**Kick-off: gate drives for double swing gates**

A brand that sells gate automation online wants a pair of 24 V electric linear actuators, one for each leaf. Most buyers fit them themselves. Parcel damage and drives that "don't fit" are what come back now. Plan for 10,000 pairs a year.

What each drive must do:
- Swing a leaf of up to 200 kg and 2.5 m that hangs on its own hinges; push and pull with 2,000 N.
- Give at least 350 mm of usable travel, in 30 s or less.
- Hold the leaf where it stops, without power.
- In a power cut, let only a key holder free the leaf and push it by hand. Freeing takes 150 N at most, even with the full force on the leaf. Whatever the hand works must stand 200 N.
- Let the installer set both end positions from outside, with a common hand tool.

What it must fit:
- Post bracket: upright M10 bolt through a tongue 30 mm wide and 8 mm thick. Leaf bracket: upright M10 bolt.
- Pivot bolts no more than 730 mm apart at the shortest. Drive no larger than 770 x 120 x 200 mm then, and under 7 kg, so that one person can hold it in place.
- Our control box: 24 V DC, 234 W for the pair. It allows each drive 7.5 A for the first second, then cuts off at 5.5 A. It reads two end-position contacts per drive.

Conditions: -30 to +70 °C, rain to IP44, ice, duty S3 15%. The packed pair must survive a 0.8 m drop.

Cost: the pair sells at about 450 euros, so factory cost may be 150 euros at most.

We assemble and test in house, and have presses, machining centres, lathes, moulding machines and a weld shop. Regular suppliers cover castings, forgings, profiles, powder metal, gears, springs, rubber, electronics and coating.

---

## What the gate asks of each drive

The hinges carry the leaf. Its inertia is 200 × 2.5² / 3 = 417 kg m². With 350 mm of travel for 90 degrees, the mean lever is 223 mm, so reaching 0.052 rad/s in one second takes about 100 N. The 2,000 N are for wind, stiff hinges and ice. They act both ways and size the whole load path. The time limit asks for at least 11.7 mm/s.

## Locked without power, free with a key

These two needs pull against each other, and they settle the layout.

| Choice | Taken | Alternative, and why it loses |
|---|---|---|
| Holding | self-locking worm, steep screw, clutch between them | self-locking screw: a released leaf can't push it back |
| Motor | upright over the gearbox | in line with a planetary gear: if that is as long as this gearbox, the motor adds its 78 mm, with 70 mm in hand; it also needs a brake |
| Screw | trapezoidal, plastic nut | ball screw: more efficient, but dearer and sensitive to dirt; the cost aim decides |
| End positions | reed switches outside the nut's bore | microswitches: need an opening into the greased bore |
| Housing | moulded | die-cast: heavier, and needs paint; the cost aim decides |

## From 24 V to 2,000 N

The screw is Tr20x16 with eight starts. Its lead angle is about 15 degrees, so the leaf can drive it backwards. At 2,000 N it needs 2,000 × 0.016 / (2π × 0.66) = 7.7 N m.

A 27-tooth worm wheel and spur gears of 17 and 39 teeth give 61.9 to 1. At 3,500 rpm the rod runs at 15.1 mm/s; at 3,150 rpm, under rated load, at 13.6 mm/s.

The worm's lead angle is 4.0 degrees. With friction of 0.07 running and 0.12 at rest, the friction angles are 4.3 and 7.3 degrees, so it locks. It is then 48% and 35% efficient. With 0.85 for spur gears, bushes and seals:

- From rest, 0.45 N m at 7.5 A: 2π × 0.45 × 61.9 × 0.35 × 0.66 × 0.85 / 0.016 = 2,150 N.
- Running, 0.185 N m at 3.2 A: 1,210 N.

The wheel pushes the worm along its axis with about 4.0 N m / 16.9 mm = 240 N. A 6901 ball bearing takes this both ways and a 696 floats below. The motor only turns the worm, through a loose tang, so its own bearings see none of it.

## Thrust through a plastic housing

A double-row 3202 bearing holds the screw; its static rating of 7.5 kN is 3.75 times the load. Its aluminium carrier pushes on the housing's front wall with a flange. It pulls on the same wall through a 3 mm steel horseshoe key behind it. Gearbox and outer tube lie outside this path.

At the post, a forked lug straddles the tongue. Across the pivot hole its two plates carry 1,000 N / (24 × 3.6 mm) = 12 MPa each, before counting bosses and ribs. The front wall's bending, and creep at 70 °C, still have to be worked out.

## A rod that reaches 1,050 mm

The rod is 32 mm stainless tube with a 27 mm bore. A pinned strut of that section, 1,050 mm long, buckles at about 44 kN. The M10 bolt presses on two 2.3 mm walls: 2,000 / (2 × 2.3 × 10) = 43 MPa.

The acetal nut has 32 mm of thread, or 16 pitches. Its flanks carry 2,000 / (16 × 60 mm²) = 2.1 MPa. A key on the nut runs in a lane of the outer tube and stops it from turning.

Fully out, nut and front bush guide the rod over only 72 mm. Their play, 0.65 mm to one side in all, lets the free eye move about 4 mm to each side. Between the bolts this is a kink of 2.3 mm, and 2,000 N × 2.3 mm / 72 mm loads the guides with about 65 N.

## Key, handle and clutch

A wire handle at the rear draws back the top of a fork whose foot rocks in the housing floor. The handle acts 76 mm above the foot and the fork's cheeks 28.5 mm above it, a lever of 2.7. The handle's 11.7 mm become about 4 mm at the clutch, whose dogs grip by 2.8 mm. The cam of a key lock stands behind the fork while engaged, and in front of it to keep the drive released. The clutch is also an Oldham coupling with 0.7 mm of float, so gearbox and screw needn't line up exactly.

## End positions and wiring

A magnet on the nut passes under a 1.6 mm aluminium web. Above it, two reed switches ride on long M8 screws, turned from the front cap at 1.25 mm a turn. Their flat leads roll in ducts of the tube as the switches move.

One five-core, 7 mm cable enters through an M12 gland low at the rear. A small board joins it to the motor and both switches by plugs.

## How 20,000 drives a year are made

| Pieces | Material | Process |
|---|---|---|
| Housing, cover, front cap | PA6-GF30 | moulded |
| Outer tube | aluminium 6063-T6 | extruded, faced, tapped, anodised |
| Bearing carrier, gear case, gear lid | aluminium A380 | die-cast, seats machined |
| Push rod | stainless 304 tube | faced, threaded, drilled, polished |
| Lead screw | stainless 303 | turned, polished |
| Drive nut | acetal | turned |
| Rod bush, tip guide | acetal | moulded |
| Guide key, switch sliders | PA6 | moulded |
| Rod plug, bung | TPE | moulded |
| Worm | stainless 420 | turned, hardened, seats ground |
| Layshaft, output shaft | steel C45 | turned; pinion hobbed |
| Spur gear, coupling parts, lock cam | sintered steel | pressed, sintered |
| Fork, thrust key | steel S355 | stamped, zinc plated |
| Ice scraper | stainless 304 | stamped |
| Handle, springs | stainless 304 | wire, bent or coiled |
| Adjusting screws | stainless 304 | thread rolled on wire |
| Terminal board | FR4 | etched, soldered |

Moulds and dies ask for draft and even walls, so thick places are cored. Motor, bronze worm wheel, bearings, plain bushes, lock, gland, wiper, reed switches, magnet and connectors are bought.

## Two groups, then the cover

1. Gearbox, motor, the clutch's sliding half, handle and fork form one group, lowered into the housing onto three pillars.
2. Screw, nut, rod, bearing carrier and tube form the arm. It is pressed into the housing's collar, and the thrust key drops in behind the wall.
3. Two nylon washers go over the key's shoulders, and the board, screwed down on them, holds the key in place. Then the plugs go in.
4. The cover closes with four screws from below. Taking it off gives access to motor, board and clutch.

## Check against the brief

- **2,000 N, 200 kg leaf:** to be tested. The calculation gives 2,150 N from rest and 2,140 N running at the 5.5 A cut-off, a margin of 7% that rests on assumed friction.
- **Travel:** met, 387 mm between the switches and 390 mm between hard stops, for 350 mm asked.
- **Time:** met, 26 s of the 30 s allowed, or 29 s at 1,210 N. At a steady 2,000 N, 350 mm would take about 29.5 s, which is too close to trust until it is timed.
- **Pivot distance:** met, 660 mm of 730 mm.
- **Size:** met, 696 x 106 x 180 mm within 770 x 120 x 200 mm.
- **Mass:** to be weighed. The estimate is 5 kg, and a fifth more would still pass the 7 kg limit.
- **Brackets:** met; the fork's gap is 8.6 mm at its narrowest.
- **Supply:** met at rated load, 2 × 24 × 3.2 = 154 W. Both drives at 2,000 N would draw about 250 W, and up to 360 W in the first second, so full thrust on both at once misses the 234 W. Question to the buyer: can the box give 250 W for a whole run, or else move one leaf after the other? The two contacts it reads are met by two reed switches per drive.
- **Holding:** to be tested under gusts, since running friction leaves only 0.3 degrees. If it creeps, the worm needs a smaller lead angle.
- **Key holder only:** met at the cover against ordinary tools, but missed at the pivots until the bolts below, which the model lacks, are added. The lock blocks the handle, but with plain screws anyone could undo the cover from below, and the lock comes off with the cover. A spanner on a plain M10 pivot bolt would free the leaf too. The cover's four screws therefore have a five-lobed recess round a pin, and sit deep in wells where pliers can't grip them. For the pivots the box must hold two M10 bolts per drive, as long as the brackets' own, which they replace. They have low domed heads with the same kind of recess, a locking patch, and conical nuts with three grooves. The drivers for all of these come with the keys. Someone who buys such drivers can still free the leaf. That stays open: the buyer must say whether cover and pivots need locks of their own.
- **Release:** to be tested; I estimate 100 N under full thrust. The 200 N pull and the effort to push the leaf need tests too.
- **Setting from outside:** met, by screwdriver.
- **Temperature, ice, IP44, duty, drop:** to be tested. The floor's 3 mm drains would let in the 1 mm wire of the IP44 test, so IP44 is missed until they get screens with finer openings. The handle ends 19 mm short of the lug's tip, which shields it in the carton.
- **Cost:** not costed; parts and labour must be added up against the 150 euros before release. Moulded housing, extruded tube, plastic nut and sintered clutch serve it.

The arm is a weak spot too: the collar grips only 16 mm of the tube, so nobody may stand on the arm. The manual must say so, and so must a label on the tube, which isn't drawn yet, but they won't keep a child from climbing on it. Before release the collar and the rod's 72 mm guide must therefore be lengthened until the arm, bolted at both ends, passes a test with an adult's weight on it, rod in and out. So far this need is missed. With the rod out, 1,000 N on the arm bends it with up to 1,000 × 0.176 × 0.874 / 1.05 = 146 N m at the collar's mouth, and 1,000 × 0.626 × 0.424 / 1.05 = 253 N m at the rod bush. Still to be worked out are both lengths, the walls that carry these moments, and how much of the 70 mm left in the pivot distance the guide may take. The model doesn't have this change yet: it still shows the 16 mm collar and the 72 mm guide.

design.py (build123d, millimetres) builds the pieces and their assembly, and ends with product, the parts list, where each made piece names the folder of its shop programs. Its other words: bodies: what moves as one, the first standing still; show: about six seconds of the product at work; stands: false if it is held, hung or bolted down; mounted: what a wall, door or bench holds; yearly: how many are made in a year; spec: the ratings, loads, sizes and flows of such a product. Part 1 of 3:

FILE: design.py
"""A pair of 24 V swing gate actuators: worm and spur gearing, a key-locked release and a lead screw that drives a push rod."""

import math
from functools import cache

from build123d import *


# In each actuator x runs along the rod from the post pivot, and z = 0 is the rod's axis.
STROKE, THRUST, LEAF_KG = 390, 2000, 200
HAND = 200  # N, a hard pull on the release handle
PIVOT_CENTRES = 660  # with the rod drawn in
ROD_OUT = 44
SECOND_UNIT = (55, 252)  # the second actuator lies beside the first
DRAFT = 0.6  # degrees, on moulded walls
LEAD_IN = 0.5  # at the mouths of seats
CAST_DRAFT, CASE_DRAFT = 1.5, 1  # on shallow and on deep die-cast walls

# Housing: upright sides over a vee with a round belly
REAR, FRONT, HALF_WIDTH, SEAM_Z = 42.5, 156, 50, 56
BELLY_R, VEE, SIDE_DRAFT, CORNER_R = 34, 35, 1.5, 6
CHIN_L, CHIN_RISE = 10, 4.5  # the belly rises toward the collar
WALL, REAR_WALL = 3.5, 4.2
COLLAR_END, COLLAR_WALL, SLIP = 176, 3.6, 0.15
BOLT_X, BOLT_Z, BOLT_D, BOLT_HOLE = 167, 28, 5, 5.5  # a screw on each side holds the tube in the collar; they carry no thrust
BOLT_SEAT_D, BOLT_SEAT_Y = 11.5, 20.5  # their heads are sunk
BOLT_THREAD_L = 13
CRUSH_R, CRUSH, CRUSH_END = 1.5, 0.04, 174  # ribs in the collar that the tube is pressed between
SIDE_PANEL_X, SIDE_PANEL_DEPTH = (57, 141.5), 0.5  # each side is sunk between its corners
LUG_R, LUG_HALF, LUG_T, LUG_BOSS_D, LUG_TOP, LUG_RIM = 18, 40.5, 4, 20, 11, 15
LUG_GAP, LUG_HOLE = 8.6, 11.9  # for the post bracket's 30 x 8 tongue, and the bushes of its M10 pivot bolt
RIB, GUSSET_Y, GUSSET_L = 2.6, 27, 20
GUSSET_TOP, GUSSET_BOTTOM = 30, -19
PANEL_HALF = 41.2  # the rear wall leans in over the lug
COVER_SCREWS = [(x, y) for x in (50.5, 148) for y in (-41.5, 41.5)]
TUNNEL_D, TUNNEL_WALL, TUNNEL_FLOOR = 8, 1.8, 3.5  # the cover screws are reached from below
PILOT, CLEAR = 3.2, 4.3  # holes for 3.9 mm thread-forming screws
GLAND_AT, GLAND_HOLE, CABLE_D = (9, -19), 12.2, 7  # M12 x 1.5 cable gland
DRAINS_X, DRAIN_D = (55, 80, 110, 139), 3  # one in each bay of the floor
LEAD_Y, LEAD_Z, LEAD_T = 13.9, 33.1, 1  # each reed's flat lead comes back along one wall of the tube
LEAD_NOTCH, GROMMET_D, GROMMET_BORE = 5, 5.2, 2  # it is laid into an open notch of the bearing carrier
LEAD_WINDOW, WINDOW_Y, WINDOW_Z = 8.4, 13.2, 36  # its plug passes the front wall here; the sill shuts the grommet in
LEAD_GROOVE = (3, 1.3)  # it rises in a groove past the thrust key

# Cover
SKIRT_REAR, SKIRT_FRONT, SKIRT_HALF, SKIRT_R = 39, 159.5, 53, 9
SKIRT_Z, FLANGE_Z, COVER_TOP = 49, 59, 146.5
COVER_SIDE = ((44, 154.5), (50.5, 145.5))  # rear and front, at the flange and at the top
COVER_END = ((-48, 48), (-42, 42))
COVER_BULGE, CROWN_R, COVER_CORNER, COVER_EDGE = 1, 380, 11.5, 11
BAND_HALF, BAND_DEPTH = 21, 0.8  # the sunken band over the top
COVER_WALL = 3.3
LOCK_X, LOCK_Z, PORT_R, LOCK_WALL = 149, 76, 17.5, 2.4
ARCH_R, ARCH_H = 14.5, 1.5  # the raised arch round the lock
NICK_W, NICK_H = 2, 6  # two slots in each side of the skirt, over the ends of the side panels

# Outer tube: a round guide under the switch channel
TUBE_R, TUBE_W, TUBE_TOP, TUBE_CORNER, TUBE_BLEND = 25, 35, 52, 3.5, 7
TUBE_X, TUBE_END = 160, 626
TUBE_WALL, CHANNEL_WALL = 2.3, 1.8
PORT_Y, PORT_Z = 11.3, 28.5
PORT_D, PORT_SLIT, KEY_LANE = 3.1, 1.9, 15  # screw ports, and the lane between them
TIE_Y, TIE_Z, TIE_POCKET = 13.2, 22.4, 8.6  # two more ports, whose screws draw the tube's faced end onto the bearing carrier
CHANNEL_Z, WEB_T = 31.6, 1.6  # the web that keeps the reed leads out of that lane
DUCT_H, SHELF_Y, SHELF_T = 3, 6.6, 1.2  # each lead has a flat duct under a shelf, with a rib between the two

# Front cap and what it holds
CAP_X, CAP_STEP, CAP_L, CAP_WALL, CAP_EDGE = 606, 25, 34, 3.6, 1.2
CAP_RECESS_D, ROD_HOLE = 8.4, 34
CAP_FACE, CAP_SCREW_FLOOR = 3.5, 3.5
CAP_POCKETS, CAP_POCKET_D = [(14.3, 20.3), (14.3, 35), (14, 48.2)], 3.2
WIPER_D, WIPER_L, SCRAPER_D, SCRAPER_HOLE, SCRAPER_T = 42, 7, 41, 32.4, 0.8
BUSH_FLANGE_D, BUSH_FLANGE_T, BUSH_L, BUSH_WALL, BUSH_RIBS, BUSH_PLAY = 47, 2.5, 17, 2.4, 8, 0.4

# Push rod
ROD_D, ROD_EYE, EYE_D = 32, 15, 10.2  # the eye takes an M10 pivot bolt
PLUG_HEAD = 3
ROD_BORE, PLUG_SEAT, PLUG_L, PLUG_WALL = 27, 27.4, 8.5, 3
PLUG_SHANK, PLUG_RING = 28.7, 29.1  # squeezed into the seat
BUNG_AT = 25  # behind the eye, a bung keeps the rain out of the rod

# Lead screw Tr20x16 P2, machined and polished, and its nut
SCREW_D, SCREW_ROOT, LEAD, STARTS, FLANK = 20, 17.5, 16, 8, 15
SCREW_CREST, SCREW_GROOVE = 0.73, 0.6  # flats at the crest and at the root
NUT_MAJOR, NUT_BORE, NUT_CREST, NUT_GROOVE = 20.5, 18, 0.43, 0.9  # 0.3 of end play, which the acetal needs from -30 to 70 C
NUT_D, NUT_HEAD, NUT_L = 44.7, 32, 50  # the lead thread is in the head, and the rod's socket ahead of it
# The rod is screwed into the socket until its eye stands upright, and a thin nut locks it there.
ROD_PITCH, ROD_THREAD_L, ROD_SEAT, RELIEF_D, RELIEF_W = 1.5, 22, 34, 32.6, 2.5  # M32 x 1.5
ROD_NUT_FLATS, ROD_NUT_T = 36, 4
KEY_AT, KEY_L, KEY_W, KEY_FLOOR, KEY_FOOT, KEY_WALL = 16, 26, 14.5, 13.5, 6, 2.6
MAGNET_D, MAGNET_H, MAGNET_AT = 6, 3, 22
TIP_D, GUIDE_L, GUIDE_PLAY = 12, 10, 0.6
TAIL_FLATS, END_THREAD, END_THREAD_L, END_WASHER_T = 12, 6, 18, 3

# Double-row thrust bearing 3202 in its carrier. The housing's front wall takes the push from the carrier's flange, and the
# pull from a horseshoe key in the carrier's groove. Tube and carrier are one rigid strut, held by the collar and by a saddle.
BEARING_BORE, BEARING_D, BEARING_W, BEARING_X = 15, 35, 15.9, 146
CUP_D, CUP_X, CUP_LIP_D, CUP_MOUTH = 43, 143, 30, 4  # the mouth ends two of the screw's pitches ahead of the bearing
CARRIER_INSET, SADDLE_X, SADDLE_TOP = 0.2, 145.5, -9
SHOE_X, SHOE_T, SHOE_HALF, SHOE_TIP, SHOE_TOP, SHOE_GROOVE, SHOE_PLAY = 148.7, 3, 32, -12, 26.6, 38.8, 0.1
KEEPER_D, KEEPER_BORE, KEEPER_T = 12, 6.4, 1.6  # a nylon washer over each shoulder keeps the key down and square
BORE_CLIP_D, BORE_CLIP_T = 37, 1.5  # DIN 472

# Gearing, greased for life like the screw and the coupling
MODULE, PRESSURE_ANGLE, BACKLASH = 1.25, 20, 0.1
PINION_TEETH, GEAR_TEETH, WHEEL_TEETH, WORM_D = 17, 39, 27, 18
LEAD_ANGLE = math.degrees(math.asin(MODULE / WORM_D))  # 4 degrees, under the friction angle: the worm holds the gate
WORM_LEAD = math.pi * MODULE / math.cos(math.radians(LEAD_ANGLE))
WHEEL_D = WHEEL_TEETH * WORM_LEAD / math.pi
MOTOR_X, MOTOR_Y, WHEEL_W, WHEEL_HUB, WHEEL_BORE = 86, 3.5, 12, 20, 12
LAY_Y = MOTOR_Y - (WORM_D + WHEEL_D) / 2
LAY_Z = math.sqrt((MODULE * (PINION_TEETH + GEAR_TEETH) / 2) ** 2 - LAY_Y**2)
GEAR_W, GEAR_FLATS = 10, 11
JOURNAL, JOURNAL_L, RUN, END_PLAY = 8, 6.5, 0.04, 0.1
OUTPUT_D, OUTPUT_JOURNAL, OUTPUT_FLATS, OUTPUT_END = 14, 12, 10, 129.7
SHAFT_CLIP_X, SHAFT_CLIP_D, SHAFT_CLIP_T, SEAT_D, SEAT_T = 104.3, 11.5, 1, 40, 1.5  # DIN 471 and the spring's washer
LAY_COLLAR, WHEEL_KEY, WHEEL_KEY_L, KEY_SEAT, KEY_WAY = 16, 4, 10, 2.5, 1.8  # DIN 6885
# The worm has two ball bearings of its own. The upper one takes its thrust both ways, between a shoulder of the case and the
# motor's spigot; the lower one floats. The motor's shaft only turns it, by a tang that lies loose in a slot.
WORM_Z, WORM_L, WORM_NECK, WORM_COLLAR, WORM_TOP = 18, 18, 14.6, 8.5, 57
UPPER_BORE, UPPER_D, UPPER_W, UPPER_Z = 12, 24, 6, 47.5  # bearing 6901
LOWER_BORE, LOWER_D, LOWER_W, LOWER_Z = 6, 15, 5, 12.4  # bearing 696
LOWER_FLOOR, LOWER_LIP_D, SEAT_GRIP = 12, 12.5, 0.003  # both inner rings are pressed onto k5 seats
TANG, TANG_L, TANG_PLAY = 4, 5, 0.2

# Gear case
CASE_X, CASE_DEPTH, CASE_WALL, LID_T, CASE_TOP, PAD_T = 63.5, 32.5, 3, 3, 60, 6
CASE_GEAR_R, CASE_WHEEL_R, CASE_BOSS_R = 29, 22.6, 4.5
MOTOR_EAR = 34.5
LID_SCREWS = [(MOTOR_Y + MOTOR_EAR, 55.5), (MOTOR_Y - MOTOR_EAR, 55.5), (-33, -1.5), (35.5, 14)]
LID_SPIGOT, LID_SPIGOT_L, LID_THREAD, LID_THREAD_L = 5.6, 1.5, 3, 10
STEP_Z, STEP_HALF, STEP_T = 16.8, 9.5, 6  # the step that carries the worm's lower bearing
HANGER_Z, HANGER_R, WORM_WAY = 45.5, 14.8, 21  # the boss of its upper bearing, and the hole that it goes in by
BULGE_W, BULGE_H = 17, 1.8  # the case's front wall bulges round the worm
FOOT_X, FOOT_Y, FOOT_Z, FOOT_T, FOOT_W = 107, 33, 13, 4, 11
HEEL_X, HEEL_Y, HEEL_END, LEDGE_Z = 53, -13.5, 48, -1  # a third foot, on the lid
FOOT_SEAT, FOOT_SEAT_D = 3.7, 8
CRADLES_X = (68, 93)  # two cradles centre the case's round belly on the screw's axis
PAD_STOCK, MOTOR_THREAD_L = 1, 12

# Motor: it swings a leaf at 3500 rpm and 1.3 A
MOTOR_D, MOTOR_L, MOTOR_SHAFT, MOTOR_FLANGE = 58, 74, 8, 3
VOLTS, MOTOR_RPM, RATED_TORQUE = 24, 3500, 0.185  # N m at 3.2 A
START_AMPS, START_TORQUE = 7.5, 0.45  # N m; the control box gives this for a second, then cuts off at 5.5 A
WORM_FRICTION, WORM_STICTION = 0.07, 0.12  # greased steel on bronze, running and at rest: the worm locks at both
EFFICIENCY = 0.66 * 0.85  # of the screw, and of spur gears, bushes, guide key and wiper

# Release: the handle draws back the top of a fork whose foot rocks in the housing's floor, and the fork parts the dogs of
# the coupling. The lock's cam stands behind the fork while the drive is engaged, and in front of it to keep it released.
HANDLE_X, HANDLE_Y, HANDLE_Z, HANDLE_D, HANDLE_BEND = 4, 23, 51, 5, 7.5
HANDLE_END, HANDLE_THREAD, HANDLE_HOLE, STOP_PIN_D, STOP_PIN_L = 137.2, 12, 5.4, 2, 16
FORK_X, FORK_T, FORK_GAP, FORK_TILT, FORK_SLOT = 126, 4, 0.3, 9.5, (5.6, 8)
FORK_HALF, FORK_TOP, FORK_BAR, FORK_FOOT = 30.5, 59.5, 42, 10
FORK_CHEEK = 3.5  # the cheeks that press the coupling end this far over its axis
ROCKER_Z, ROCKER_H, ROCKER_PLAY = -25, 2.5, 0.6
# An Oldham coupling: the sliding half floats one way on its hub, and its dogs float the other way between the fixed jaws.
# Both pairs of faces lie far out, so that 100 N at the handle frees a gate that presses with the full thrust.
FLOAT, HUB_LONG, HUB_WIDE, HUB_CORNER, HUB_SLIP = 0.7, 21, 14.4, 1.2, 0.15
HUB_LIP, HUB_LIP_T = 19, 1.8  # the hub's lip stops the sliding half
COUPLING_D, JAW_X, FIXED_X, DOG_W, DOG_GRIP, JAW_BORE = 34, 132, 137, 9, 2.8, 19
SHIFT_D, SHIFT_T, SLEEVE_D, FIXED_D, FIXED_T, FIXED_HUB, RELEASE = 42, 3, 32, 35, 5, 21, 4.5
SPRING_D, SPRING_WIRE, SPRING_COILS, SPRING_FREE = 36.2, 1.7, 2, 32
RETURN_D, RETURN_WIRE, RETURN_COILS, RETURN_FREE = 8, 0.7, 9, 33  # a spring on each leg keeps the fork off the coupling
LOCK_D, LOCK_HEAD, LOCK_HEAD_H, LOCK_PLUG = 19, 23, 2.5, 13
LOCK_FLATS, LOCK_L, CAM_L, CAM_W, CAM_T, CAM_SQUARE, CAM_SQUARE_L = 16, 25, 26, 16, 5, 6, 1.8

# Limit switches: each rides on a long screw that is turned from the front cap, and an O-ring keeps the setting
ADJUSTER_Y, ADJUSTER_Z = 9, 41.5
ADJUSTER_D, ADJUSTER_PITCH, ADJUSTER_HEAD, ADJUSTER_HEAD_L, ADJUSTER_WIRE = 8, 1.25, 9.4, 7, 7.144  # 9/32 in wire, M8's pitch diameter
ADJUSTER_PLAY, RING_AT, RING_D, RING_W, SLOT_W, SLOT_DEPTH = 0.7, 3.6, 7.2, 2.1, 1.4, 2
SLIDER_L, REED_D, REED_HOLE, REED_L, REED_Y, REED_Z = 20, 2.7, 2.8, 14, 3.5, 34.5
REED_REACH, OVERRUN = 14, 1.5  # a reed closes this far ahead of the magnet, and this far before the hard stop

# Terminal board
BOARD_X, BOARD_Z, BOARD_W, BOARD_L, BOARD_T, BOARD_CORNER = 144.5, 28.5, 14, 67, 1.6, 1.5
PIN_ROW, POWER_PITCH, POWER_POLES = -0.35, 3.96, {"Cable": 5, "Motor": 2}  # JST VH
BOARD_HOLES, BOARD_HOLE_D, BOARD_PILOT = [(-0.2, -29.6), (-0.2, 29.6)], 3.2, 2.4
# Place along the board, then length, width and height of each socket, and the height of its plug
SOCKETS = {"Cable": (14.6, 21.6, 9.7, 9.7, 16.5), "Motor": (-8.9, 9.8, 9.7, 9.7, 16.5)}
REED_SOCKETS, REED_SOCKET = {"open": -17.3, "closed": -22.9}, (5.9, 4.5, 6, 8)  # JST PH, lying across the board

TUBE_BORE = 2 * (TUBE_R - TUBE_WALL)
CASE_FLOOR = CASE_X + CASE_DEPTH
MOTOR_Z = CASE_TOP - PAD_STOCK
CAM_X = LOCK_X - LOCK_L - 0.2
SHOULDER_X = CASE_X + 1 + END_PLAY  # both gear shafts run between the flanges of their bushes
SHAFT_SPAN = CASE_DEPTH - 2 - 2 * END_PLAY
WHEEL_AT = MOTOR_X - WHEEL_W / 2 - SHOULDER_X  # along the layshaft
WHEEL_L = SHAFT_SPAN - WHEEL_AT
KEY_Z = WHEEL_AT + WHEEL_L / 2
FLANK_RUN = MODULE * math.tan(math.radians(PRESSURE_ANGLE))
WORM_CREST, WORM_GROOVE = WORM_LEAD / 2 - 2 * FLANK_RUN - BACKLASH, WORM_LEAD / 2 - 2.5 * FLANK_RUN + BACKLASH
SPRING_X = SHAFT_CLIP_X + SHAFT_CLIP_T + SEAT_T
DOG_X = FORK_X - FORK_GAP
SHIFT_X = DOG_X - SHIFT_T
HUB_X = SPRING_X + RELEASE
ROCKER_X = FORK_X + FORK_T / 2
RETURN_X = CASE_FLOOR + CASE_WALL
STOP_PIN_X = CASE_X - LID_T - STOP_PIN_D / 2
HANDLE_PULL = STOP_PIN_X - STOP_PIN_D / 2 - REAR - REAR_WALL - 0.05  # its pins run from the gear lid to the rear wall
SLIDING_L, FIXED_L = DOG_X - HUB_X, BEARING_X - FIXED_X
DOG_H, JAW_H = JAW_X + DOG_GRIP - DOG_X, FIXED_X - JAW_X
CARRIER_T = TUBE_X - FRONT
SCREW_X = BEARING_X + BEARING_W
TAIL_L = SCREW_X - FIXED_X - 0.3
NUT_X = SCREW_X + CUP_MOUTH  # drawn in, against the bearing carrier
ROD_L = PIVOT_CENTRES + ROD_EYE - NUT_X - ROD_SEAT
KEY_TOP = CHANNEL_Z - WEB_T - 0.6
SCREW_L = NUT_X + STROKE + NUT_HEAD - SCREW_X
SCREW_END = SCREW_L + GUIDE_L - 0.2
ADJUSTER_X = FRONT + ADJUSTER_PLAY
ADJUSTER_L = CAP_X + CAP_L - CAP_FACE - 0.1 - ADJUSTER_X
SWITCH_X = {"open": NUT_X + MAGNET_AT + OVERRUN - REED_REACH, "closed": NUT_X + MAGNET_AT + STROKE - OVERRUN + REED_REACH}
RATIO = WHEEL_TEETH * GEAR_TEETH / PINION_TEETH

UP = (Align.CENTER, Align.CENTER, Align.MIN)
DOWN = (Align.CENTER, Align.CENTER, Align.MAX)


def tan(degrees):
    return math.tan(math.radians(degrees))


def thrust(torque, friction):
    """N at the rod for that torque of the motor. The worm is 48 % efficient when running, and 35 % from rest."""
    worm = tan(LEAD_ANGLE) / tan(LEAD_ANGLE + math.degrees(math.atan(friction / math.cos(math.radians(PRESSURE_ANGLE)))))
    return 2000 * math.pi * torque * RATIO * worm * EFFICIENCY / LEAD


def polar(r, degrees):
    return r * math.cos(math.radians(degrees)), r * math.sin(math.radians(degrees))


def turned(*points):
    """A solid of revolution about z through (diameter, z) points."""
    with BuildPart() as solid:
        with BuildSketch(Plane.XZ):
            Polygon(*[(d / 2, z) for d, z in points], align=None)
        revolve(axis=Axis.Z)
    return solid.part


def drafted(d, z0, z1, draft=DRAFT):
    """A round pin or boss, d across at z0, that narrows toward z1."""
    return turned((0, z0), (d, z0), (d - 2 * abs(z1 - z0) * tan(draft), z1), (0, z1))


def double_d(d, flats, corner=0):
    with BuildSketch() as outline:
        Circle(d / 2)
        Rectangle(d, flats, mode=Mode.INTERSECT)
        if corner:
            fillet([v for v in outline.vertices() if abs(v.Y) > 1], corner)
    return outline.sketch


def keyhole(grow):
    """The outer tube's outline, grown all round."""
    with BuildSketch() as outline:
        Circle(TUBE_R + grow)
        Rectangle(TUBE_W + 2 * grow, TUBE_TOP + grow, align=(Align.CENTER, Align.MIN))
        fillet(outline.vertices().group_by(Axis.Y)[-1], TUBE_CORNER + grow)
        fillet([v for v in outline.vertices() if 5 < v.Y < TUBE_R], TUBE_BLEND - grow)
    return outline.sketch


def thread(major, root, crest, groove, lead, starts, length):
    """A right-hand trapezoidal thread along z, with a crest on +x at z = 0."""
    pitch, count = lead / starts, math.ceil(length / lead / 2)  # equal stretches of two turns at most
    rise = length / count
    corners = [(major, -crest / 2), (major, crest / 2), (root, (pitch - groove) / 2), (root, (pitch + groove) / 2), (major, pitch - crest / 2)]
    helices = [Edge.make_helix(lead, rise + 2 * pitch, d / 2, (0, 0, z - pitch)) for d, z in corners]
    span = turned((0, 0), (2 * major, 0), (2 * major, rise), (0, rise))
    ridge = [(Face.make_surface_from_curves(a, b) & span).face() for a, b in zip(helices, helices[1:])]
    flanks = [Rot(0, 0, 360 * k / starts) * face for k in range(starts) for face in ridge]
    start, end = [Face(Wire([face.edges().sort_by(Axis.Z)[k] for face in flanks])) for k in (0, -1)]
    places = [Pos(0, 0, k * rise) * Rot(0, 0, 360 * k * rise / lead) for k in range(count)]
    return Solid(Shell([start, *[place * face for place in places for face in flanks], places[-1] * end]))


def involute(teeth, helix=0):
    """A gear's outline, with a tooth on +x."""
    slant = math.cos(math.radians(helix))
    pitch = MODULE * teeth / 2 / slant
    angle = math.atan(tan(PRESSURE_ANGLE) / slant)
    base, tip, root = pitch * math.cos(angle), pitch + MODULE, pitch - 1.25 * MODULE
    start = max(base, root + 0.3 * MODULE)

    def half(r):
        roll = math.acos(min(base / r, 1))
        return math.degrees(math.pi / 2 / teeth - BACKLASH / 2 / pitch + math.tan(angle) - angle - math.tan(roll) + roll)

    foot = half(start) + math.degrees(0.12 * MODULE / root)
    with BuildSketch() as outline:
        with BuildLine():
            for a in (k * 360 / teeth for k in range(teeth)):
                CenterArc((0, 0), tip, a - half(tip), 2 * half(tip))
                CenterArc((0, 0), root, a + foot, 360 / teeth - 2 * foot)
                for side in (-1, 1):
                    Spline([polar(r, a + side * half(r)) for r in (start + (tip - start) * t / 4 for t in range(5))])
                    Line(polar(root, a + side * foot), polar(start, a + side * half(start)))
        make_face()
    return outline.sketch


def belt(circles):
    """The outline of a band drawn anticlockwise round (x, y, radius) circles."""
    pairs = list(zip(circles, circles[1:] + circles[:1]))
    normals = [math.degrees(math.atan2(b[1] - a[1], b[0] - a[0]) - math.acos((a[2] - b[2]) / math.dist(a[:2], b[:2]))) for a, b in pairs]
    with BuildSketch() as outline:
        with BuildLine():
            for k, (a, b) in enumerate(pairs):
                CenterArc(a[:2], a[2], normals[k - 1], (normals[k] - normals[k - 1]) % 360)
                Line(Vector(a[:2]) + polar(a[2], normals[k]), Vector(b[:2]) + polar(b[2], normals[k]))
        make_face()
    return outline.sketch


# ---------------------------------------------------------------- housing and cover


@cache
def tub(wall=0, rear_wall=0, top=SEAM_Z):
    """The housing's body, or with a wall the room inside it."""
    low, belly = -BELLY_R - 6, BELLY_R - wall
    keel = -belly / math.cos(math.radians(VEE))
    with BuildPart() as body:
        with BuildSketch(Plane.XZ):
            lean = [(z, (SEAM_Z - z) * tan(DRAFT)) for z in (low, top)]
            Polygon(*[(FRONT - wall - d, z) for z, d in lean], *[(REAR + rear_wall + d, z) for z, d in lean[::-1]], align=None)
        extrude(amount=SKIRT_HALF, both=True)
        with BuildSketch(Plane.YZ):
            side = [(HALF_WIDTH - wall - (SEAM_Z - z) * tan(SIDE_DRAFT), z) for z in (low, top)]
            Polygon(*side, *[(-y, z) for y, z in side[::-1]], align=None)
        extrude(amount=COLLAR_END, mode=Mode.INTERSECT)
        fillet([e for e in body.edges() if abs((e % 0).Z) > 0.9], CORNER_R - wall)
        with BuildSketch(Plane.YZ) as vee:
            Polygon((0, keel), (200, keel + 200 * tan(VEE)), (-200, keel + 200 * tan(VEE)), align=None)
            fillet(vee.vertices().sort_by(Axis.Y)[0], belly)
        extrude(amount=COLLAR_END, mode=Mode.INTERSECT)
        split(bisect_by=Plane((FRONT - CHIN_L, 0, wall * 1.1 - BELLY_R), z_dir=(-CHIN_RISE, 0, CHIN_L)))
    return body.part


def wall_x(z, rear=True):
    """Where the outside of an end wall lies at that height."""
    lean = (SEAM_Z - z) * tan(DRAFT)
    return REAR + lean if rear else FRONT - lean


def rear_panel(top=SEAM_Z + 1):
    """The room over the lug, which the upper half of the mould fills."""
    with BuildPart() as room:
        for z in (0, top):
            with BuildSketch(Plane.XY.offset(z)):
                with Locations((wall_x(0) + z * tan(DRAFT), 0)):
                    Rectangle(REAR + 2 * LUG_R + z * tan(DRAFT), 2 * (PANEL_HALF + z * tan(2)), align=(Align.MAX, Align.CENTER))
        loft(ruled=True)
    return room.part


def lug_slot(back=2 * LUG_R, half=HALF_WIDTH):
    flare = (REAR + back) * tan(0.5)
    with BuildPart() as slot:
        with BuildSketch(Plane.XZ):
            Polygon((-back, -LUG_GAP / 2 - flare), (REAR - 0.5, -LUG_GAP / 2), (REAR - 0.5, LUG_GAP / 2), (-back, LUG_GAP / 2 + flare), align=None)
        extrude(amount=half, both=True)
    return slot.part


def lug():
    """The ribbed fork for the post pivot."""
    face, root = LUG_GAP / 2 + LUG_T, REAR + 2.5
    with BuildPart() as fork:
        for side, gusset in ((1, GUSSET_TOP), (-1, GUSSET_BOTTOM)):
            with BuildSketch():
                add(belt([(0, 0, LUG_R), (root, 2 - LUG_HALF, 2), (root, LUG_HALF - 2, 2)]))
            extrude(amount=face, dir=(0, 0, side), taper=2)
            add(drafted(LUG_BOSS_D, 0, side * LUG_TOP, 2))
            with BuildPart():  # a rim that wraps the boss, and a rib down the middle
                for inset, way, mode in ((0, 1, Mode.ADD), (RIB + 0.2, -1, Mode.SUBTRACT)):
                    reach, half = root - 2 + 2 * inset, LUG_HALF - 5.5 + inset
                    with BuildSketch(Plane.XY.offset(side * (LUG_TOP - 0.4) * (way < 0))):
                        add(belt([(0, 0, LUG_RIM - inset), (reach, -half, 3.5 - inset), (reach, half, 3.5 - inset)]))
                    extrude(amount=LUG_TOP - 0.4, dir=(0, 0, side * way), taper=1, mode=mode)
            with BuildSketch():
                SlotCenterPoint((root / 2, 0), (root, 0), RIB + 0.4)
            extrude(amount=LUG_TOP - 0.4, dir=(0, 0, side), taper=1)
            for y in (-GUSSET_Y, GUSSET_Y):
                for z, length, t in ((side * (face - 1), GUSSET_L, RIB + 0.4), (gusset, 2, RIB - 0.4)):
                    with BuildSketch(Plane.XY.offset(z)):
                        with Locations((root, y)):
                            Rectangle(length, t, align=(Align.MAX, Align.CENTER))
                loft(ruled=True)
        add(lug_slot(), mode=Mode.SUBTRACT)
    return fork.part


def tunnels():
    """The four wells under the cover screws, and the hollows of the pillars."""
    low, floor = -BELLY_R, SEAM_Z - TUNNEL_FLOOR
    with BuildPart() as wells:
        with Locations(*COVER_SCREWS):
            add(drafted(TUNNEL_D + 2 * (floor - low) * tan(DRAFT), low, floor))
            Cylinder(CLEAR / 2, SEAM_Z, align=UP)
        with Locations(*[(BOARD_X + x, y) for x, y in BOARD_HOLES]):
            add(drafted(4.2, low, BOARD_Z - 17))
        with BuildSketch(Plane.XY.offset(low)):
            SlotCenterPoint((HEEL_X - 2, HEEL_Y), (HEEL_X, HEEL_Y), 5)
        extrude(amount=LEDGE_Z - 2.5 - low, taper=DRAFT)
    return wells.part


def side_panels():
    """The shallow recess in each side, open toward the belly."""
    (rear, front), low, top = SIDE_PANEL_X, -BELLY_R, SKIRT_Z + 2
    with BuildPart() as panels:
        for side in (-1, 1):
            for z in (low, top):
                face = HALF_WIDTH - SIDE_PANEL_DEPTH - (SEAM_Z - z) * tan(SIDE_DRAFT)
                with BuildSketch(Plane.XY.offset(z)):
                    with Locations(((rear + front) / 2, side * (face + 1))):
                        Rectangle(front - rear + 2 * (top - z) * tan(DRAFT), 2)
            loft(ruled=True)
    return panels.part


def crush_ribs():
    """Eight ribs along the collar's bore, each with a lead-in."""
    out, length = CRUSH_R - CRUSH, CRUSH_END - FRONT
    right = [(TUBE_W / 4, TUBE_TOP + out), (TUBE_W / 2 + out, TUBE_TOP - 9), polar(TUBE_R + out, 0), polar(TUBE_R + out, -60)]
    with BuildPart() as ribs:
        with Locations(*[ahead(FRONT, side * y, z) for y, z in right for side in (-1, 1)]):
            add(turned((0, -0.5), (2 * CRUSH_R, -0.5), (2 * CRUSH_R, length - 1), (CRUSH_R, length + 1), (0, length + 1)))
    return ribs.part


def front_openings():
    """What passes the housing's front wall: the bearing cup, the heads of the tube's screws and the reed leads."""
    with BuildPart() as openings:
        for d, y, z in ((CUP_D + 0.7, 0, 0), (TIE_POCKET, TIE_Y, TIE_Z), (LEAD_WINDOW, WINDOW_Y, WINDOW_Z)):
            with Locations(*[ahead(FRONT, across, z) for across in sorted({-y, y})]):
                add(drafted(d, 1, -WALL - 1.5, 1))
        for side in (-1, 1):  # opens each screw's pocket toward the cup
            with BuildSketch(Plane.YZ.offset(FRONT + 1)):
                SlotCenterPoint((side * 0.85 * TIE_Y, 0.85 * TIE_Z), (side * TIE_Y, TIE_Z), TIE_POCKET - 0.4)
            extrude(amount=WALL + 2.5, dir=(-1, 0, 0), taper=1)
    return openings.part


def lead_grooves():
    """Up the inside of the front wall, from each lead's window to the rim."""
    width, depth = LEAD_GROOVE
    with BuildPart() as grooves:
        with BuildSketch(Plane.XY.offset(SEAM_Z + 1)):
            with Locations(*[(FRONT - WALL, y) for y in (-LEAD_Y, LEAD_Y)]):
                RectangleRounded(2 * depth, width, 0.6)
        extrude(amount=SEAM_Z + 1 - WINDOW_Z, dir=(0, 0, -1), taper=DRAFT)
    return grooves.part


def housing_inside():
    """Bosses, pillars and ribs that stand in the housing."""
    low, middle = -BELLY_R, (REAR + FRONT) / 2
    wide = lambda d, top: d + 2 * (top - low) * tan(DRAFT)
    with BuildPart() as inside:
        for x, y in COVER_SCREWS:
            r, out = wide(TUNNEL_D + 2 * TUNNEL_WALL, SEAM_Z) / 2, (math.copysign(8, x - middle), math.copysign(8, y))
            with BuildSketch(Plane.XY.offset(low)):
                with Locations((x + out[0] / 2, y + out[1] / 2)):
                    RectangleRounded(2 * r + 8, 2 * r + 8, r)
            extrude(amount=SEAM_Z - low, taper=DRAFT)
        with Locations((FOOT_X, -FOOT_Y), (FOOT_X, FOOT_Y)):
            add(drafted(wide(8.6, FOOT_Z), low, FOOT_Z + 0.5))
            add(drafted(PILOT + 0.15, FOOT_Z + 0.5, FOOT_Z - 28, 0.5), mode=Mode.SUBTRACT)
        with Locations(Pos(FOOT_X, 0, FOOT_Z) * Rot(0, -CASE_DRAFT, 0)):  # the pillars' tops follow the draft of the gear case's feet
            Box(FOOT_W, 2 * HALF_WIDTH - 22, 2, align=UP, mode=Mode.SUBTRACT)
        with Locations((HEEL_X, HEEL_Y)):  # the third pillar stands on a hollow ledge of the rear wall, and a web ties it to that wall
            add(drafted(wide(8.2, FOOT_Z), low, FOOT_Z + 0.5))
        for width, top in ((9, LEDGE_Z), (2.2, FOOT_Z - 1)):
            with BuildSketch(Plane.XY.offset(low)):
                SlotCenterPoint((REAR, HEEL_Y), (HEEL_X, HEEL_Y), wide(width, top))
            extrude(amount=top - low, taper=DRAFT)
        with Locations(Pos(HEEL_X, HEEL_Y, FOOT_Z) * Rot(0, CAST_DRAFT, 0)):
            Box(FOOT_W, FOOT_W, 2, align=UP, mode=Mode.SUBTRACT)
        with Locations((HEEL_X, HEEL_Y)):
            add(drafted(PILOT + 0.15, FOOT_Z + 0.5, LEDGE_Z, 0.5), mode=Mode.SUBTRACT)
        top = BOARD_Z - KEEPER_T
        for x, y in BOARD_HOLES:
            with Locations((BOARD_X + x, y)):
                add(drafted(wide(7.4, top), low, top))
                add(drafted(KEEPER_BORE - 0.2, top, BOARD_Z - 0.1))  # centres the keeper washer
            with BuildSketch(Plane.XY.offset(low)):  # ties the pillar to the corner boss
                SlotCenterPoint((BOARD_X + x + 0.8, y * 1.15), (BOARD_X + x + 1.3, y * 1.22), wide(2, BOARD_Z))
            extrude(amount=top - low - 1, taper=DRAFT)
            with Locations((BOARD_X + x, y)):
                add(drafted(BOARD_PILOT + 0.1, BOARD_Z, BOARD_Z - 14, 0.5), mode=Mode.SUBTRACT)
        top = -18
        for x in CRADLES_X:
            with BuildSketch(Plane.XY.offset(low)):
                with Locations((x, 0)):
                    Rectangle(wide(RIB, top), 2 * HALF_WIDTH)
            extrude(amount=top - low, taper=DRAFT)
            with Locations((x, 0, 0)):
                Cylinder(CASE_GEAR_R - (x - CASE_X - RIB / 2) * tan(CASE_DRAFT), 2 * RIB, rotation=(0, 90, 0), mode=Mode.SUBTRACT)
        with BuildPart():  # the saddle under the bearing cup, in two halves so that water drains between them
            with BuildSketch(Plane.XY.offset(low)):
                with Locations((SADDLE_X, -CUP_D / 2 + 5), (SADDLE_X, CUP_D / 2 - 5)):
                    Rectangle(wide(RIB, SADDLE_TOP), CUP_D / 2)
            extrude(amount=SADDLE_TOP - low, taper=DRAFT)
            with Locations(ahead(SADDLE_X)):
                add(turned((0, -RIB), (CUP_D + 0.14, -RIB), (CUP_D + 0.14, 0.6), (CUP_D + 2, RIB), (0, RIB)), mode=Mode.SUBTRACT)
        top, apart = ROCKER_Z + ROCKER_H, FORK_T + 2 * ROCKER_PLAY + RIB
        with BuildSketch(Plane.XY.offset(low)):  # the fork's foot rocks between two ribs, astride the web that ties them
            with Locations((ROCKER_X - apart / 2, 0), (ROCKER_X + apart / 2, 0)):
                RectangleRounded(wide(RIB, top), 2 * FORK_FOOT + 6, 1)
        extrude(amount=top - low, taper=DRAFT)
        with BuildSketch(Plane.XZ):  # lead-in for the foot
            with Locations((ROCKER_X, top - 1)):
                Trapezoid(FORK_T + 2 * ROCKER_PLAY + 3.6, 2, 45, align=(Align.CENTER, Align.MAX), rotation=180)
        extrude(amount=2 * FORK_FOOT, both=True, mode=Mode.SUBTRACT)
        with BuildSketch(Plane.XY.offset(low)):
            with Locations((ROCKER_X, 0)):
                Rectangle(apart, wide(FORK_T - 0.4, ROCKER_Z))
        extrude(amount=ROCKER_Z - low, taper=DRAFT)
        add(tub(WALL / 2, REAR_WALL / 2), mode=Mode.INTERSECT)
    return inside.part


@cache
def housing_moulding():
    grow = SLIP + COLLAR_WALL
    with BuildPart() as housing:
        add(tub())
        add(rear_panel(), mode=Mode.SUBTRACT)
        add(side_panels(), mode=Mode.SUBTRACT)
        add(lug())
        with BuildSketch(Plane.YZ.offset(FRONT - 2)):
            add(keyhole(grow + 0.15))
        extrude(amount=COLLAR_END - FRONT + 2, taper=DRAFT)
        chamfer(housing.faces().sort_by(Axis.X)[-1].edges(), 0.8)
        with BuildSketch(Plane.YZ.offset(COLLAR_END)):
            add(keyhole(SLIP + (COLLAR_END - FRONT) * tan(0.5)))
        extrude(amount=COLLAR_END - FRONT, dir=(-1, 0, 0), taper=0.5, mode=Mode.SUBTRACT)
        chamfer(housing.faces().sort_by(Axis.X)[-1].inner_wires()[0].edges(), 0.6)
        add(crush_ribs())
        add(tub(WALL, REAR_WALL, SEAM_Z + 1), mode=Mode.SUBTRACT)
        add(lead_grooves(), mode=Mode.SUBTRACT)
        add(housing_inside())
        add(tunnels(), mode=Mode.SUBTRACT)
        add(front_openings(), mode=Mode.SUBTRACT)
        Cylinder(LUG_HOLE / 2 - 0.3, 2 * LUG_TOP, mode=Mode.SUBTRACT)
        for side in (-1, 1):
            add(drafted(LUG_HOLE + 2 * LEAD_IN, side * LUG_TOP, side * (LUG_TOP - 1), 45), mode=Mode.SUBTRACT)
        with BuildSketch(Plane.YZ.offset(REAR - 1)):
            with Locations(GLAND_AT):
                Circle(GLAND_HOLE / 2)
            add(handle_notches(1))
        extrude(amount=REAR_WALL + 3, mode=Mode.SUBTRACT)
        with Locations(*[(x, 0, -BELLY_R) for x in DRAINS_X]):
            Cylinder(DRAIN_D / 2, 2 * WALL + 1, mode=Mode.SUBTRACT)
    return housing.part


def handle_notches(way):
    """Notches for the handle's legs, open upward (1) or downward (-1)."""
    with BuildSketch() as notches:
        for y in (-HANDLE_Y, HANDLE_Y):
            add(belt([(y, HANDLE_Z, HANDLE_HOLE / 2), (y, HANDLE_Z + 12 * way, HANDLE_HOLE / 2 + 0.6)]))
    return notches.sketch


def make_housing():
    with BuildPart() as housing:
        add(housing_moulding())
        Cylinder(LUG_HOLE / 2, 2 * LUG_TOP, mode=Mode.SUBTRACT)  # reamed in line
        with Locations((BOLT_X, 0, BOLT_Z)):
            Cylinder(BOLT_HOLE / 2, 2 * HALF_WIDTH, rotation=(90, 0, 0), mode=Mode.SUBTRACT)
        with Locations(*BOLTS):
            Cylinder(BOLT_SEAT_D / 2, COLLAR_WALL, align=UP, mode=Mode.SUBTRACT)
    return housing.part


@cache
def dome(inset, low):
    """The cover's tall body: bowed walls under a crowned top."""
    high = COVER_TOP + 1
    with BuildPart() as body:
        for plane, ((a, b), (c, d)), mode in ((Plane.XZ, COVER_SIDE, Mode.ADD), (Plane.YZ, COVER_END, Mode.INTERSECT)):
            with BuildSketch(plane):
                with BuildLine():
                    ThreePointArc((a + inset, SEAM_Z - 2), ((a + c) / 2 + inset - COVER_BULGE, (SEAM_Z + high) / 2), (c + inset, high))
                    Line((c + inset, high), (d - inset, high))
                    ThreePointArc((d - inset, high), ((b + d) / 2 - inset + COVER_BULGE, (SEAM_Z + high) / 2), (b - inset, SEAM_Z - 2))
                    Line((b - inset, SEAM_Z - 2), (a + inset, SEAM_Z - 2))
                make_face()
            extrude(amount=COLLAR_END, both=True, mode=mode)
        with Locations((sum(COVER_SIDE[1]) / 2, 0, COVER_TOP - CROWN_R)):
            Sphere(CROWN_R - inset, rotation=(90, 0, 0), mode=Mode.INTERSECT)
        fillet([e for e in body.edges() if abs((e % 0.5).Z) > 0.9], COVER_CORNER - inset)
        fillet(body.faces().sort_by(Axis.Z)[-1].edges(), COVER_EDGE - inset)
        split(bisect_by=Plane.XY.offset(low))
    return body.part


def lock_port():
    """The arched recess round the lock, and the double-D hole for its barrel."""
    with BuildPart() as port:
        with BuildSketch(Plane.YZ.offset(SKIRT_FRONT + 1)) as arch:
            with Locations((0, LOCK_Z)):
                Circle(PORT_R + 0.6)
                Rectangle(2 * PORT_R + 1.2, LOCK_Z - FLANGE_Z - 0.4, align=(Align.CENTER, Align.MAX))
            split(bisect_by=Plane((0, FLANGE_Z + 0.4, 0), z_dir=(0, 1, 0)))
            fillet(arch.vertices().group_by(Axis.Y)[0], 2)
        extrude(amount=SKIRT_FRONT + 1 - LOCK_X, dir=(-1, 0, 0), taper=3)
        with BuildSketch(Plane.YZ.offset(LOCK_X)):
            with Locations((0, LOCK_Z)):
                Circle(ARCH_R)
                Rectangle(2 * ARCH_R, LOCK_Z - FLANGE_Z + 1, align=(Align.CENTER, Align.MAX))
        extrude(amount=ARCH_H, taper=5, mode=Mode.SUBTRACT)
        with Locations(ahead(LOCK_X, 0, LOCK_Z)):
            add(drafted(LOCK_HEAD + 0.8, ARCH_H, 0, 5))
        with BuildSketch(Plane.YZ.offset(LOCK_X)):
            with Locations((0, LOCK_Z)):
                add(double_d(LOCK_D + 0.2, LOCK_FLATS + 0.2), rotation=90)
        extrude(amount=-LOCK_WALL - 0.5)
    return port.part


@cache
def cover_room():
    """The hollow of the cover, round its screw bosses and the lock's pad."""
    middle, low = (SKIRT_REAR + SKIRT_FRONT) / 2, SEAM_Z - 1
    with BuildPart() as room:
        add(dome(COVER_WALL, low))
        with BuildSketch(Plane.XY.offset(COVER_TOP)):
            for x, y in COVER_SCREWS:
                r = 3.5 + (COVER_TOP - SEAM_Z) * tan(DRAFT)
                with Locations((x + math.copysign(6, x - middle), y + math.copysign(6, y))):
                    RectangleRounded(2 * r + 12, 2 * r + 12, r)
        extrude(amount=COVER_TOP - low + 0.5, dir=(0, 0, -1), taper=DRAFT, mode=Mode.SUBTRACT)
        with BuildSketch(Plane.XY.offset(COVER_TOP)):
            with Locations((LOCK_X - LOCK_WALL - (COVER_TOP - LOCK_Z - 13) * tan(0.5), 0)):
                RectangleRounded(20, 2 * PORT_R + 8, 3, align=(Align.MIN, Align.CENTER))
        extrude(amount=COVER_TOP - low + 0.5, dir=(0, 0, -1), taper=0.5, mode=Mode.SUBTRACT)
        with BuildSketch(Plane.XY.offset(SKIRT_Z - 1)):
            with Locations(((REAR + FRONT) / 2, 0)):
                RectangleRounded(FRONT - REAR + 0.8, 2 * HALF_WIDTH + 0.8, CORNER_R + 0.4)
        extrude(amount=SEAM_Z - SKIRT_Z + 1, taper=1.5)
    return room.part


def cover_cuts():
    """Screw holes, and the notches in the skirt for collar, handle and drainage."""
    with BuildPart() as cuts:
        with Locations(*COVER_SCREWS):
            add(drafted(PILOT + 0.15, SEAM_Z - 1, SEAM_Z + 35, 0.5))
        add(dome(1.7, SEAM_Z - 1), mode=Mode.INTERSECT)
        with BuildSketch(Plane.YZ.offset(SKIRT_REAR - 1)):
            add(handle_notches(-1))
        extrude(amount=REAR - SKIRT_REAR + 1.5)
        with BuildSketch(Plane.YZ.offset(FRONT - 0.5)):
            half, r = TUBE_W / 2 + SLIP + COLLAR_WALL + 0.5, TUBE_CORNER + COLLAR_WALL
            add(belt([(half - r, SEAM_Z - r + 0.2, r), (r - half, SEAM_Z - r + 0.2, r), (-half, SKIRT_Z - 6, 0.5), (half, SKIRT_Z - 6, 0.5)]))
        extrude(amount=SKIRT_FRONT - FRONT + 1.5)
        with BuildSketch(Plane.XY.offset(SKIRT_Z - 1)):
            with Locations(*[(x, side * SKIRT_HALF) for x in SIDE_PANEL_X for side in (-1, 1)]):
                Rectangle(NICK_W + 0.2, 2 * (SKIRT_HALF - HALF_WIDTH) + 1)
        extrude(amount=NICK_H + 1, taper=1)
    return cuts.part


@cache
def make_cover():
    with BuildPart() as cover:
        add(dome(0, FLANGE_Z - 1))
        with BuildSketch(Plane.YZ):
            flare = (COVER_TOP - SEAM_Z) * tan(1)
            Polygon((-BAND_HALF, SEAM_Z), (BAND_HALF, SEAM_Z), (BAND_HALF + flare, COVER_TOP + 1), (-BAND_HALF - flare, COVER_TOP + 1), align=None)
        extrude(amount=COLLAR_END, mode=Mode.SUBTRACT)
        add(dome(BAND_DEPTH, FLANGE_Z - 1))
        with BuildPart() as skirt:
            with BuildSketch(Plane.XY.offset(SKIRT_Z)):
                with Locations(((SKIRT_REAR + SKIRT_FRONT) / 2, 0)):
                    RectangleRounded(SKIRT_FRONT - SKIRT_REAR, 2 * SKIRT_HALF, SKIRT_R)
            extrude(amount=FLANGE_Z - SKIRT_Z, taper=1.5)
            fillet(skirt.faces().sort_by(Axis.Z)[-1].edges(), 2)
        add(cover_room(), mode=Mode.SUBTRACT)
        add(cover_cuts(), mode=Mode.SUBTRACT)
        add(lock_port(), mode=Mode.SUBTRACT)
    return cover.part


# ---------------------------------------------------------------- tube, cap and rod


def tube_section():
    with BuildSketch() as bore:  # the round bore for nut and bush, the guide key's lane and the screw ports
        Circle(TUBE_BORE / 2)
        Rectangle(KEY_LANE, CHANNEL_Z - WEB_T, align=(Align.CENTER, Align.MIN))
        fillet([v for v in bore.vertices() if v.Y > TUBE_R / 2], 0.4)
        for side in (-1, 1):
            for y, z, toward in ((PORT_Y, PORT_Z, (KEY_LANE / 4, PORT_Z - 1)), (TIE_Y, TIE_Z, (0.75 * TIE_Y, 0.75 * TIE_Z))):
                add(belt([(side * y, z, PORT_SLIT / 2), (side * toward[0], toward[1], PORT_SLIT / 2)]))
                with Locations((side * y, z)):
                    Circle(PORT_D / 2)
    with BuildSketch() as channel:  # the switches' channel, over the two lead ducts
        add(keyhole(-CHANNEL_WALL))
        with Locations((0, CHANNEL_Z)):
            Rectangle(TUBE_W, TUBE_TOP, align=(Align.CENTER, Align.MIN), mode=Mode.INTERSECT)
            SlotOverall(2 * DUCT_H, SHELF_T, rotation=90, mode=Mode.SUBTRACT)
        with Locations(*[(side * TUBE_W / 2, CHANNEL_Z + DUCT_H + SHELF_T / 2) for side in (-1, 1)]):
            SlotOverall(TUBE_W - 2 * SHELF_Y, SHELF_T, mode=Mode.SUBTRACT)
        fillet([v for v in channel.vertices() if v.Y < CHANNEL_Z + 0.1 or v.Y < ADJUSTER_Z and abs(v.X) > ADJUSTER_Y], 0.4)
    with BuildSketch() as section:
        add(keyhole(0))
        add([bore.sketch, channel.sketch], mode=Mode.SUBTRACT)
    return section.sketch


def make_outer_tube():
    with BuildPart() as tube:
        extrude(tube_section(), TUBE_END - TUBE_X)
        with Locations(*[(side * TUBE_W / 2, BOLT_Z, BOLT_X - TUBE_X) for side in (-1, 1)]):
            Cylinder(BOLT_D / 2, 2 * BOLT_THREAD_L, rotation=(0, 90, 0), mode=Mode.SUBTRACT)
    return tube.part


def cap_room():
    """All that is cored from the cap's open end."""
    floor, face = TUBE_END - CAP_X, CAP_L - CAP_FACE
    with BuildPart() as room:
        extrude(keyhole(SLIP + floor * tan(0.5)), floor, taper=0.5)
        add(drafted(BUSH_FLANGE_D + 0.6, floor, floor + BUSH_FLANGE_T, 1))
        add(drafted(WIPER_D + 0.15, floor + BUSH_FLANGE_T, face, 0.5))
        with Locations((-ADJUSTER_Y, ADJUSTER_Z), (ADJUSTER_Y, ADJUSTER_Z)):
            add(drafted(ADJUSTER_HEAD + 0.35, floor, face, 0.5))
        with BuildSketch(Plane.XY.offset(floor)):  # pockets that keep the walls even
            with Locations((0, PORT_Z + 2.5)):
                SlotOverall(12.5, 10, rotation=90)
            with Locations((0, ADJUSTER_Z - 0.5)):
                SlotOverall(17, 4.6, rotation=90)
            with Locations((0, TUBE_R - 0.8), (0, TUBE_TOP - 3.2)):
                SlotOverall(13, 2.8)
            with Locations(*[(side * y, z) for y, z in CAP_POCKETS for side in (-1, 1)]):
                Circle(CAP_POCKET_D / 2)
        extrude(amount=face - floor, taper=1)
    return room.part


@cache
def make_front_cap():
    floor = TUBE_END - CAP_X
    with BuildPart() as cap:
        extrude(keyhole(SLIP + CAP_WALL + 0.2), CAP_STEP, taper=1)
        fillet(cap.faces().sort_by(Axis.Z)[-1].edges(), CAP_EDGE)
        with BuildSketch(Plane.XY.offset(CAP_STEP)):
            add(keyhole(0.2))
        extrude(amount=CAP_L - CAP_STEP, taper=2)
        fillet(cap.faces().sort_by(Axis.Z)[-1].edges(), CAP_EDGE)
        add(cap_room(), mode=Mode.SUBTRACT)
        chamfer(cap.faces().sort_by(Axis.Z)[0].inner_wires()[0].edges(), 0.6)
        add(drafted(ROD_HOLE, CAP_L, CAP_L - CAP_FACE, 3), mode=Mode.SUBTRACT)
        with Locations((-ADJUSTER_Y, ADJUSTER_Z), (ADJUSTER_Y, ADJUSTER_Z)):
            add(drafted(CAP_RECESS_D, CAP_L, CAP_L - CAP_FACE, 2), mode=Mode.SUBTRACT)
        with Locations((-PORT_Y, PORT_Z), (PORT_Y, PORT_Z)):
            add(drafted(CAP_RECESS_D - 0.3, CAP_L, floor + CAP_SCREW_FLOOR, 1), mode=Mode.SUBTRACT)
            add(drafted(CLEAR + 0.1, floor + CAP_SCREW_FLOOR, floor, 1), mode=Mode.SUBTRACT)
    return cap.part


def make_rod_bush():
    bore, outside = ROD_D + BUSH_PLAY, ROD_D + BUSH_PLAY + 2 * BUSH_WALL
    end = BUSH_FLANGE_T - BUSH_L
    with BuildPart() as bush:
        add(drafted(outside + 0.3, 0, end))
        with BuildSketch():
            with PolarLocations((outside + TUBE_BORE) / 4 - 0.5, BUSH_RIBS, 22.5):
                Rectangle((TUBE_BORE - outside) / 2 + 0.8, 2)
            Circle(TUBE_BORE / 2 - 0.1, mode=Mode.INTERSECT)
        extrude(amount=-end - 2, dir=(0, 0, -1), taper=0.5)
        add(drafted(BUSH_FLANGE_D, BUSH_FLANGE_T, 0, 0))
        add(turned((0, end), (bore + 1.3, end), (bore + 0.3, end + 1), (bore, BUSH_FLANGE_T), (0, BUSH_FLANGE_T)), mode=Mode.SUBTRACT)
    return bush.part


def make_scraper():
    with BuildPart() as scraper:
        Cylinder(SCRAPER_D / 2, SCRAPER_T, align=UP)
        Hole(SCRAPER_HOLE / 2)
    return scraper.part


def make_wiper():
    with BuildPart() as wiper:
        add(turned((ROD_D + 1, 0), (WIPER_D - 1, 0), (WIPER_D, WIPER_L - 1), (WIPER_D - 0.5, WIPER_L), (WIPER_D - 3, WIPER_L), (ROD_D + 5, 3),
                   (ROD_D + 3, WIPER_L), (ROD_D + 0.5, WIPER_L), (ROD_D, WIPER_L - 1)))
    return wiper.part


def make_push_rod():
    seat = ROD_L - BUNG_AT - PLUG_L
    with BuildPart() as rod:
        add(turned((ROD_BORE + 1, 0), (ROD_D - 2, 0), (ROD_D, 1), (ROD_D, ROD_L - 0.5), (ROD_D - 1, ROD_L), (PLUG_SEAT + 0.6, ROD_L),
                   (PLUG_SEAT, ROD_L - 0.3), (PLUG_SEAT, seat), (ROD_BORE, seat), (ROD_BORE, 0.5)))
        with Locations((0, 0, ROD_L - ROD_EYE)):
            Cylinder(EYE_D / 2, 2 * ROD_D, rotation=(90, 0, 0), mode=Mode.SUBTRACT)
    return rod.part


def plug_shank(floor):
    """(diameter, z) round a hollow shank under z = 0, with two rings that grip the rod's bore."""
    bore, ring = PLUG_SEAT - 2 * PLUG_WALL, ((PLUG_SHANK, -0.9), (PLUG_RING, -0.3), (PLUG_RING, 0.3), (PLUG_SHANK, 0.9))
    rings = [(d, z + rise) for z in (2.5 - PLUG_L, -2.5) for d, rise in ring]
    return [(0, floor), (bore - 0.4, floor), (bore, -PLUG_L), (ROD_BORE - 0.4, -PLUG_L), *rings, (PLUG_SHANK, 0), (0, 0)]

def make_rod_plug():
    with BuildPart() as plug:
        with BuildSketch(Plane.XZ):
            with BuildLine():
                Polyline((2, PLUG_HEAD), (0, PLUG_HEAD), (0, 0), (ROD_D / 2, 0), (ROD_D / 2, 1))
                RadiusArc((ROD_D / 2, 1), (ROD_D / 2 - 1.2, 2.2), -1.3)
                RadiusArc((ROD_D / 2 - 1.2, 2.2), (2, PLUG_HEAD), -140)
            make_face()
        revolve(axis=Axis.Z)
        add(turned(*plug_shank(-0.4)))
    return plug.part


def make_rod_bung():
    with BuildPart() as bung:
        add(turned(*plug_shank(-PLUG_WALL)))
    return bung.part


# ---------------------------------------------------------------- screw and nut


def make_lead_screw():
    with BuildPart() as screw:
        add(thread(SCREW_D, SCREW_ROOT, SCREW_CREST, SCREW_GROOVE, LEAD, STARTS, SCREW_L))
        with BuildPart():  # the bearing's journal
            add(turned((END_THREAD, -TAIL_L), (BEARING_BORE - 1, -TAIL_L), (BEARING_BORE, 0.5 - TAIL_L), (BEARING_BORE, 0), (0, 0),
                       (0, END_THREAD_L - TAIL_L), (END_THREAD, END_THREAD_L - TAIL_L)))
            with Locations(*[(0, y * (TAIL_FLATS / 2 + 2), 0.3 - BEARING_W) for y in (-1, 1)]):
                Box(BEARING_BORE, 4, TAIL_L, align=DOWN, mode=Mode.SUBTRACT)
        add(turned((0, SCREW_L), (TIP_D, SCREW_L), (TIP_D, SCREW_END - LEAD_IN), (TIP_D - 2 * LEAD_IN, SCREW_END), (0, SCREW_END)))
        with Locations((0, 0, SCREW_END)):
            Cylinder(END_THREAD / 2, END_THREAD_L, align=DOWN, mode=Mode.SUBTRACT)
    return screw.part


def make_drive_nut():
    with BuildPart() as nut:
        add(turned((0, 0), (NUT_D - 2, 0), (NUT_D, 1), (NUT_D, NUT_L - 1), (NUT_D - 2, NUT_L), (ROD_D, NUT_L), (ROD_D, NUT_HEAD + RELIEF_W),
                   (RELIEF_D, NUT_HEAD + RELIEF_W), (RELIEF_D, NUT_HEAD), (0, NUT_HEAD)))
        with BuildSketch(Plane((0, KEY_FLOOR, KEY_AT), x_dir=(0, 0, 1), z_dir=(0, 1, 0))):
            SlotOverall(KEY_L, KEY_W)
        extrude(amount=NUT_D / 2, mode=Mode.SUBTRACT)
        with Locations((0, 0, -LEAD / STARTS)):
            add(thread(NUT_MAJOR, NUT_BORE, NUT_GROOVE, NUT_CREST, LEAD, STARTS, NUT_HEAD + 2 * LEAD / STARTS), mode=Mode.SUBTRACT)
    return nut.part


def key_hollow():
    with BuildPart() as hollow:
        with BuildSketch(Plane.XY.offset(-KEY_FOOT)):
            SlotOverall(KEY_L - 2 * KEY_WALL, KEY_W - 2 * KEY_WALL)
        extrude(amount=KEY_TOP - KEY_FLOOR - MAGNET_H - 2, taper=1)
    return hollow.part


def make_guide_key():
    """Keeps the nut from turning and carries the magnet; the tube's web shuts both in. z = 0 is the top of its foot."""
    top, magnet = KEY_TOP - KEY_FLOOR - KEY_FOOT, MAGNET_AT - KEY_AT
    with BuildPart() as key:
        with BuildSketch() as outline:
            SlotOverall(KEY_L + 0.08, KEY_W + 0.08)
        extrude(amount=-KEY_FOOT)
        chamfer(key.faces().sort_by(Axis.Z)[0].edges(), 0.8)
        extrude(outline.sketch, top, taper=0.5)
        add(key_hollow(), mode=Mode.SUBTRACT)
        with Locations((magnet, 0, top)):
            Cylinder(MAGNET_D / 2 + 0.1, MAGNET_H, align=DOWN, mode=Mode.SUBTRACT)
        with BuildSketch(Plane.XY.offset(top)):
            with Locations((-magnet + 1, 0)):
                SlotOverall(11, KEY_W - 2 * KEY_WALL)
        extrude(amount=KEY_WALL, dir=(0, 0, -1), taper=2, mode=Mode.SUBTRACT)
    return key.part


def make_tip_guide():
    """Centres the screw's tip in the rod, and stops the nut."""
    outside, hub = ROD_BORE - GUIDE_PLAY, TIP_D + 6
    with BuildPart() as guide:
        add(turned((0, 0), (outside, 0), (outside - 0.2, GUIDE_L - 1), (outside - 1.4, GUIDE_L), (0, GUIDE_L)))
        with BuildSketch(Plane.XY.offset(GUIDE_L)):
            with PolarLocations(0, 6):
                SlotArc(Edge.make_circle((outside + hub) / 4 - 0.8, start_angle=-16, end_angle=16), 2.4)
        extrude(amount=GUIDE_L - 3.5, dir=(0, 0, -1), taper=1, mode=Mode.SUBTRACT)
        add(drafted(TIP_D + 0.3, GUIDE_L, 0, 0.5), mode=Mode.SUBTRACT)
    return guide.part


@cache
def carrier_casting():
    """The bearing carrier as cast; z = 0 is the face that bears on the housing."""
    mouth, cup = NUT_X - FRONT, CUP_X - FRONT
    with BuildPart() as carrier:
        extrude(keyhole(-CARRIER_INSET), CARRIER_T, taper=CAST_DRAFT)
        add(drafted(CUP_D + 0.3, 0, cup))
        add(drafted(TUBE_BORE - 0.2, CARRIER_T, mouth, CAST_DRAFT))
        add(drafted(BEARING_D - 0.4, mouth, BEARING_X - FRONT + 0.4, 1.2), mode=Mode.SUBTRACT)
        add(drafted(CUP_LIP_D + 0.3, BEARING_X - FRONT + 0.4, cup, 3), mode=Mode.SUBTRACT)
        with Locations((-ADJUSTER_Y, ADJUSTER_Z), (ADJUSTER_Y, ADJUSTER_Z)):
            add(drafted(ADJUSTER_D + 0.8, CARRIER_T, 0, 3), mode=Mode.SUBTRACT)
        with Locations((-TIE_Y, TIE_Z), (TIE_Y, TIE_Z)):
            add(drafted(CLEAR + 0.4, CARRIER_T, 0, 3), mode=Mode.SUBTRACT)
        with BuildSketch(Plane.XY.offset(CARRIER_T)):  # notches for the reed leads, open to the sides
            with Locations((-TUBE_W / 2, LEAD_Z), (TUBE_W / 2, LEAD_Z)):
                SlotCenterToCenter(TUBE_W - 2 * LEAD_Y, LEAD_NOTCH + 0.15)
        extrude(amount=CARRIER_T, dir=(0, 0, -1), taper=3, mode=Mode.SUBTRACT)
    return carrier.part


def shoe_groove():
    """From z and to z, along the bearing carrier."""
    return SHOE_X - SHOE_PLAY - FRONT, SHOE_X + SHOE_T + SHOE_PLAY - FRONT
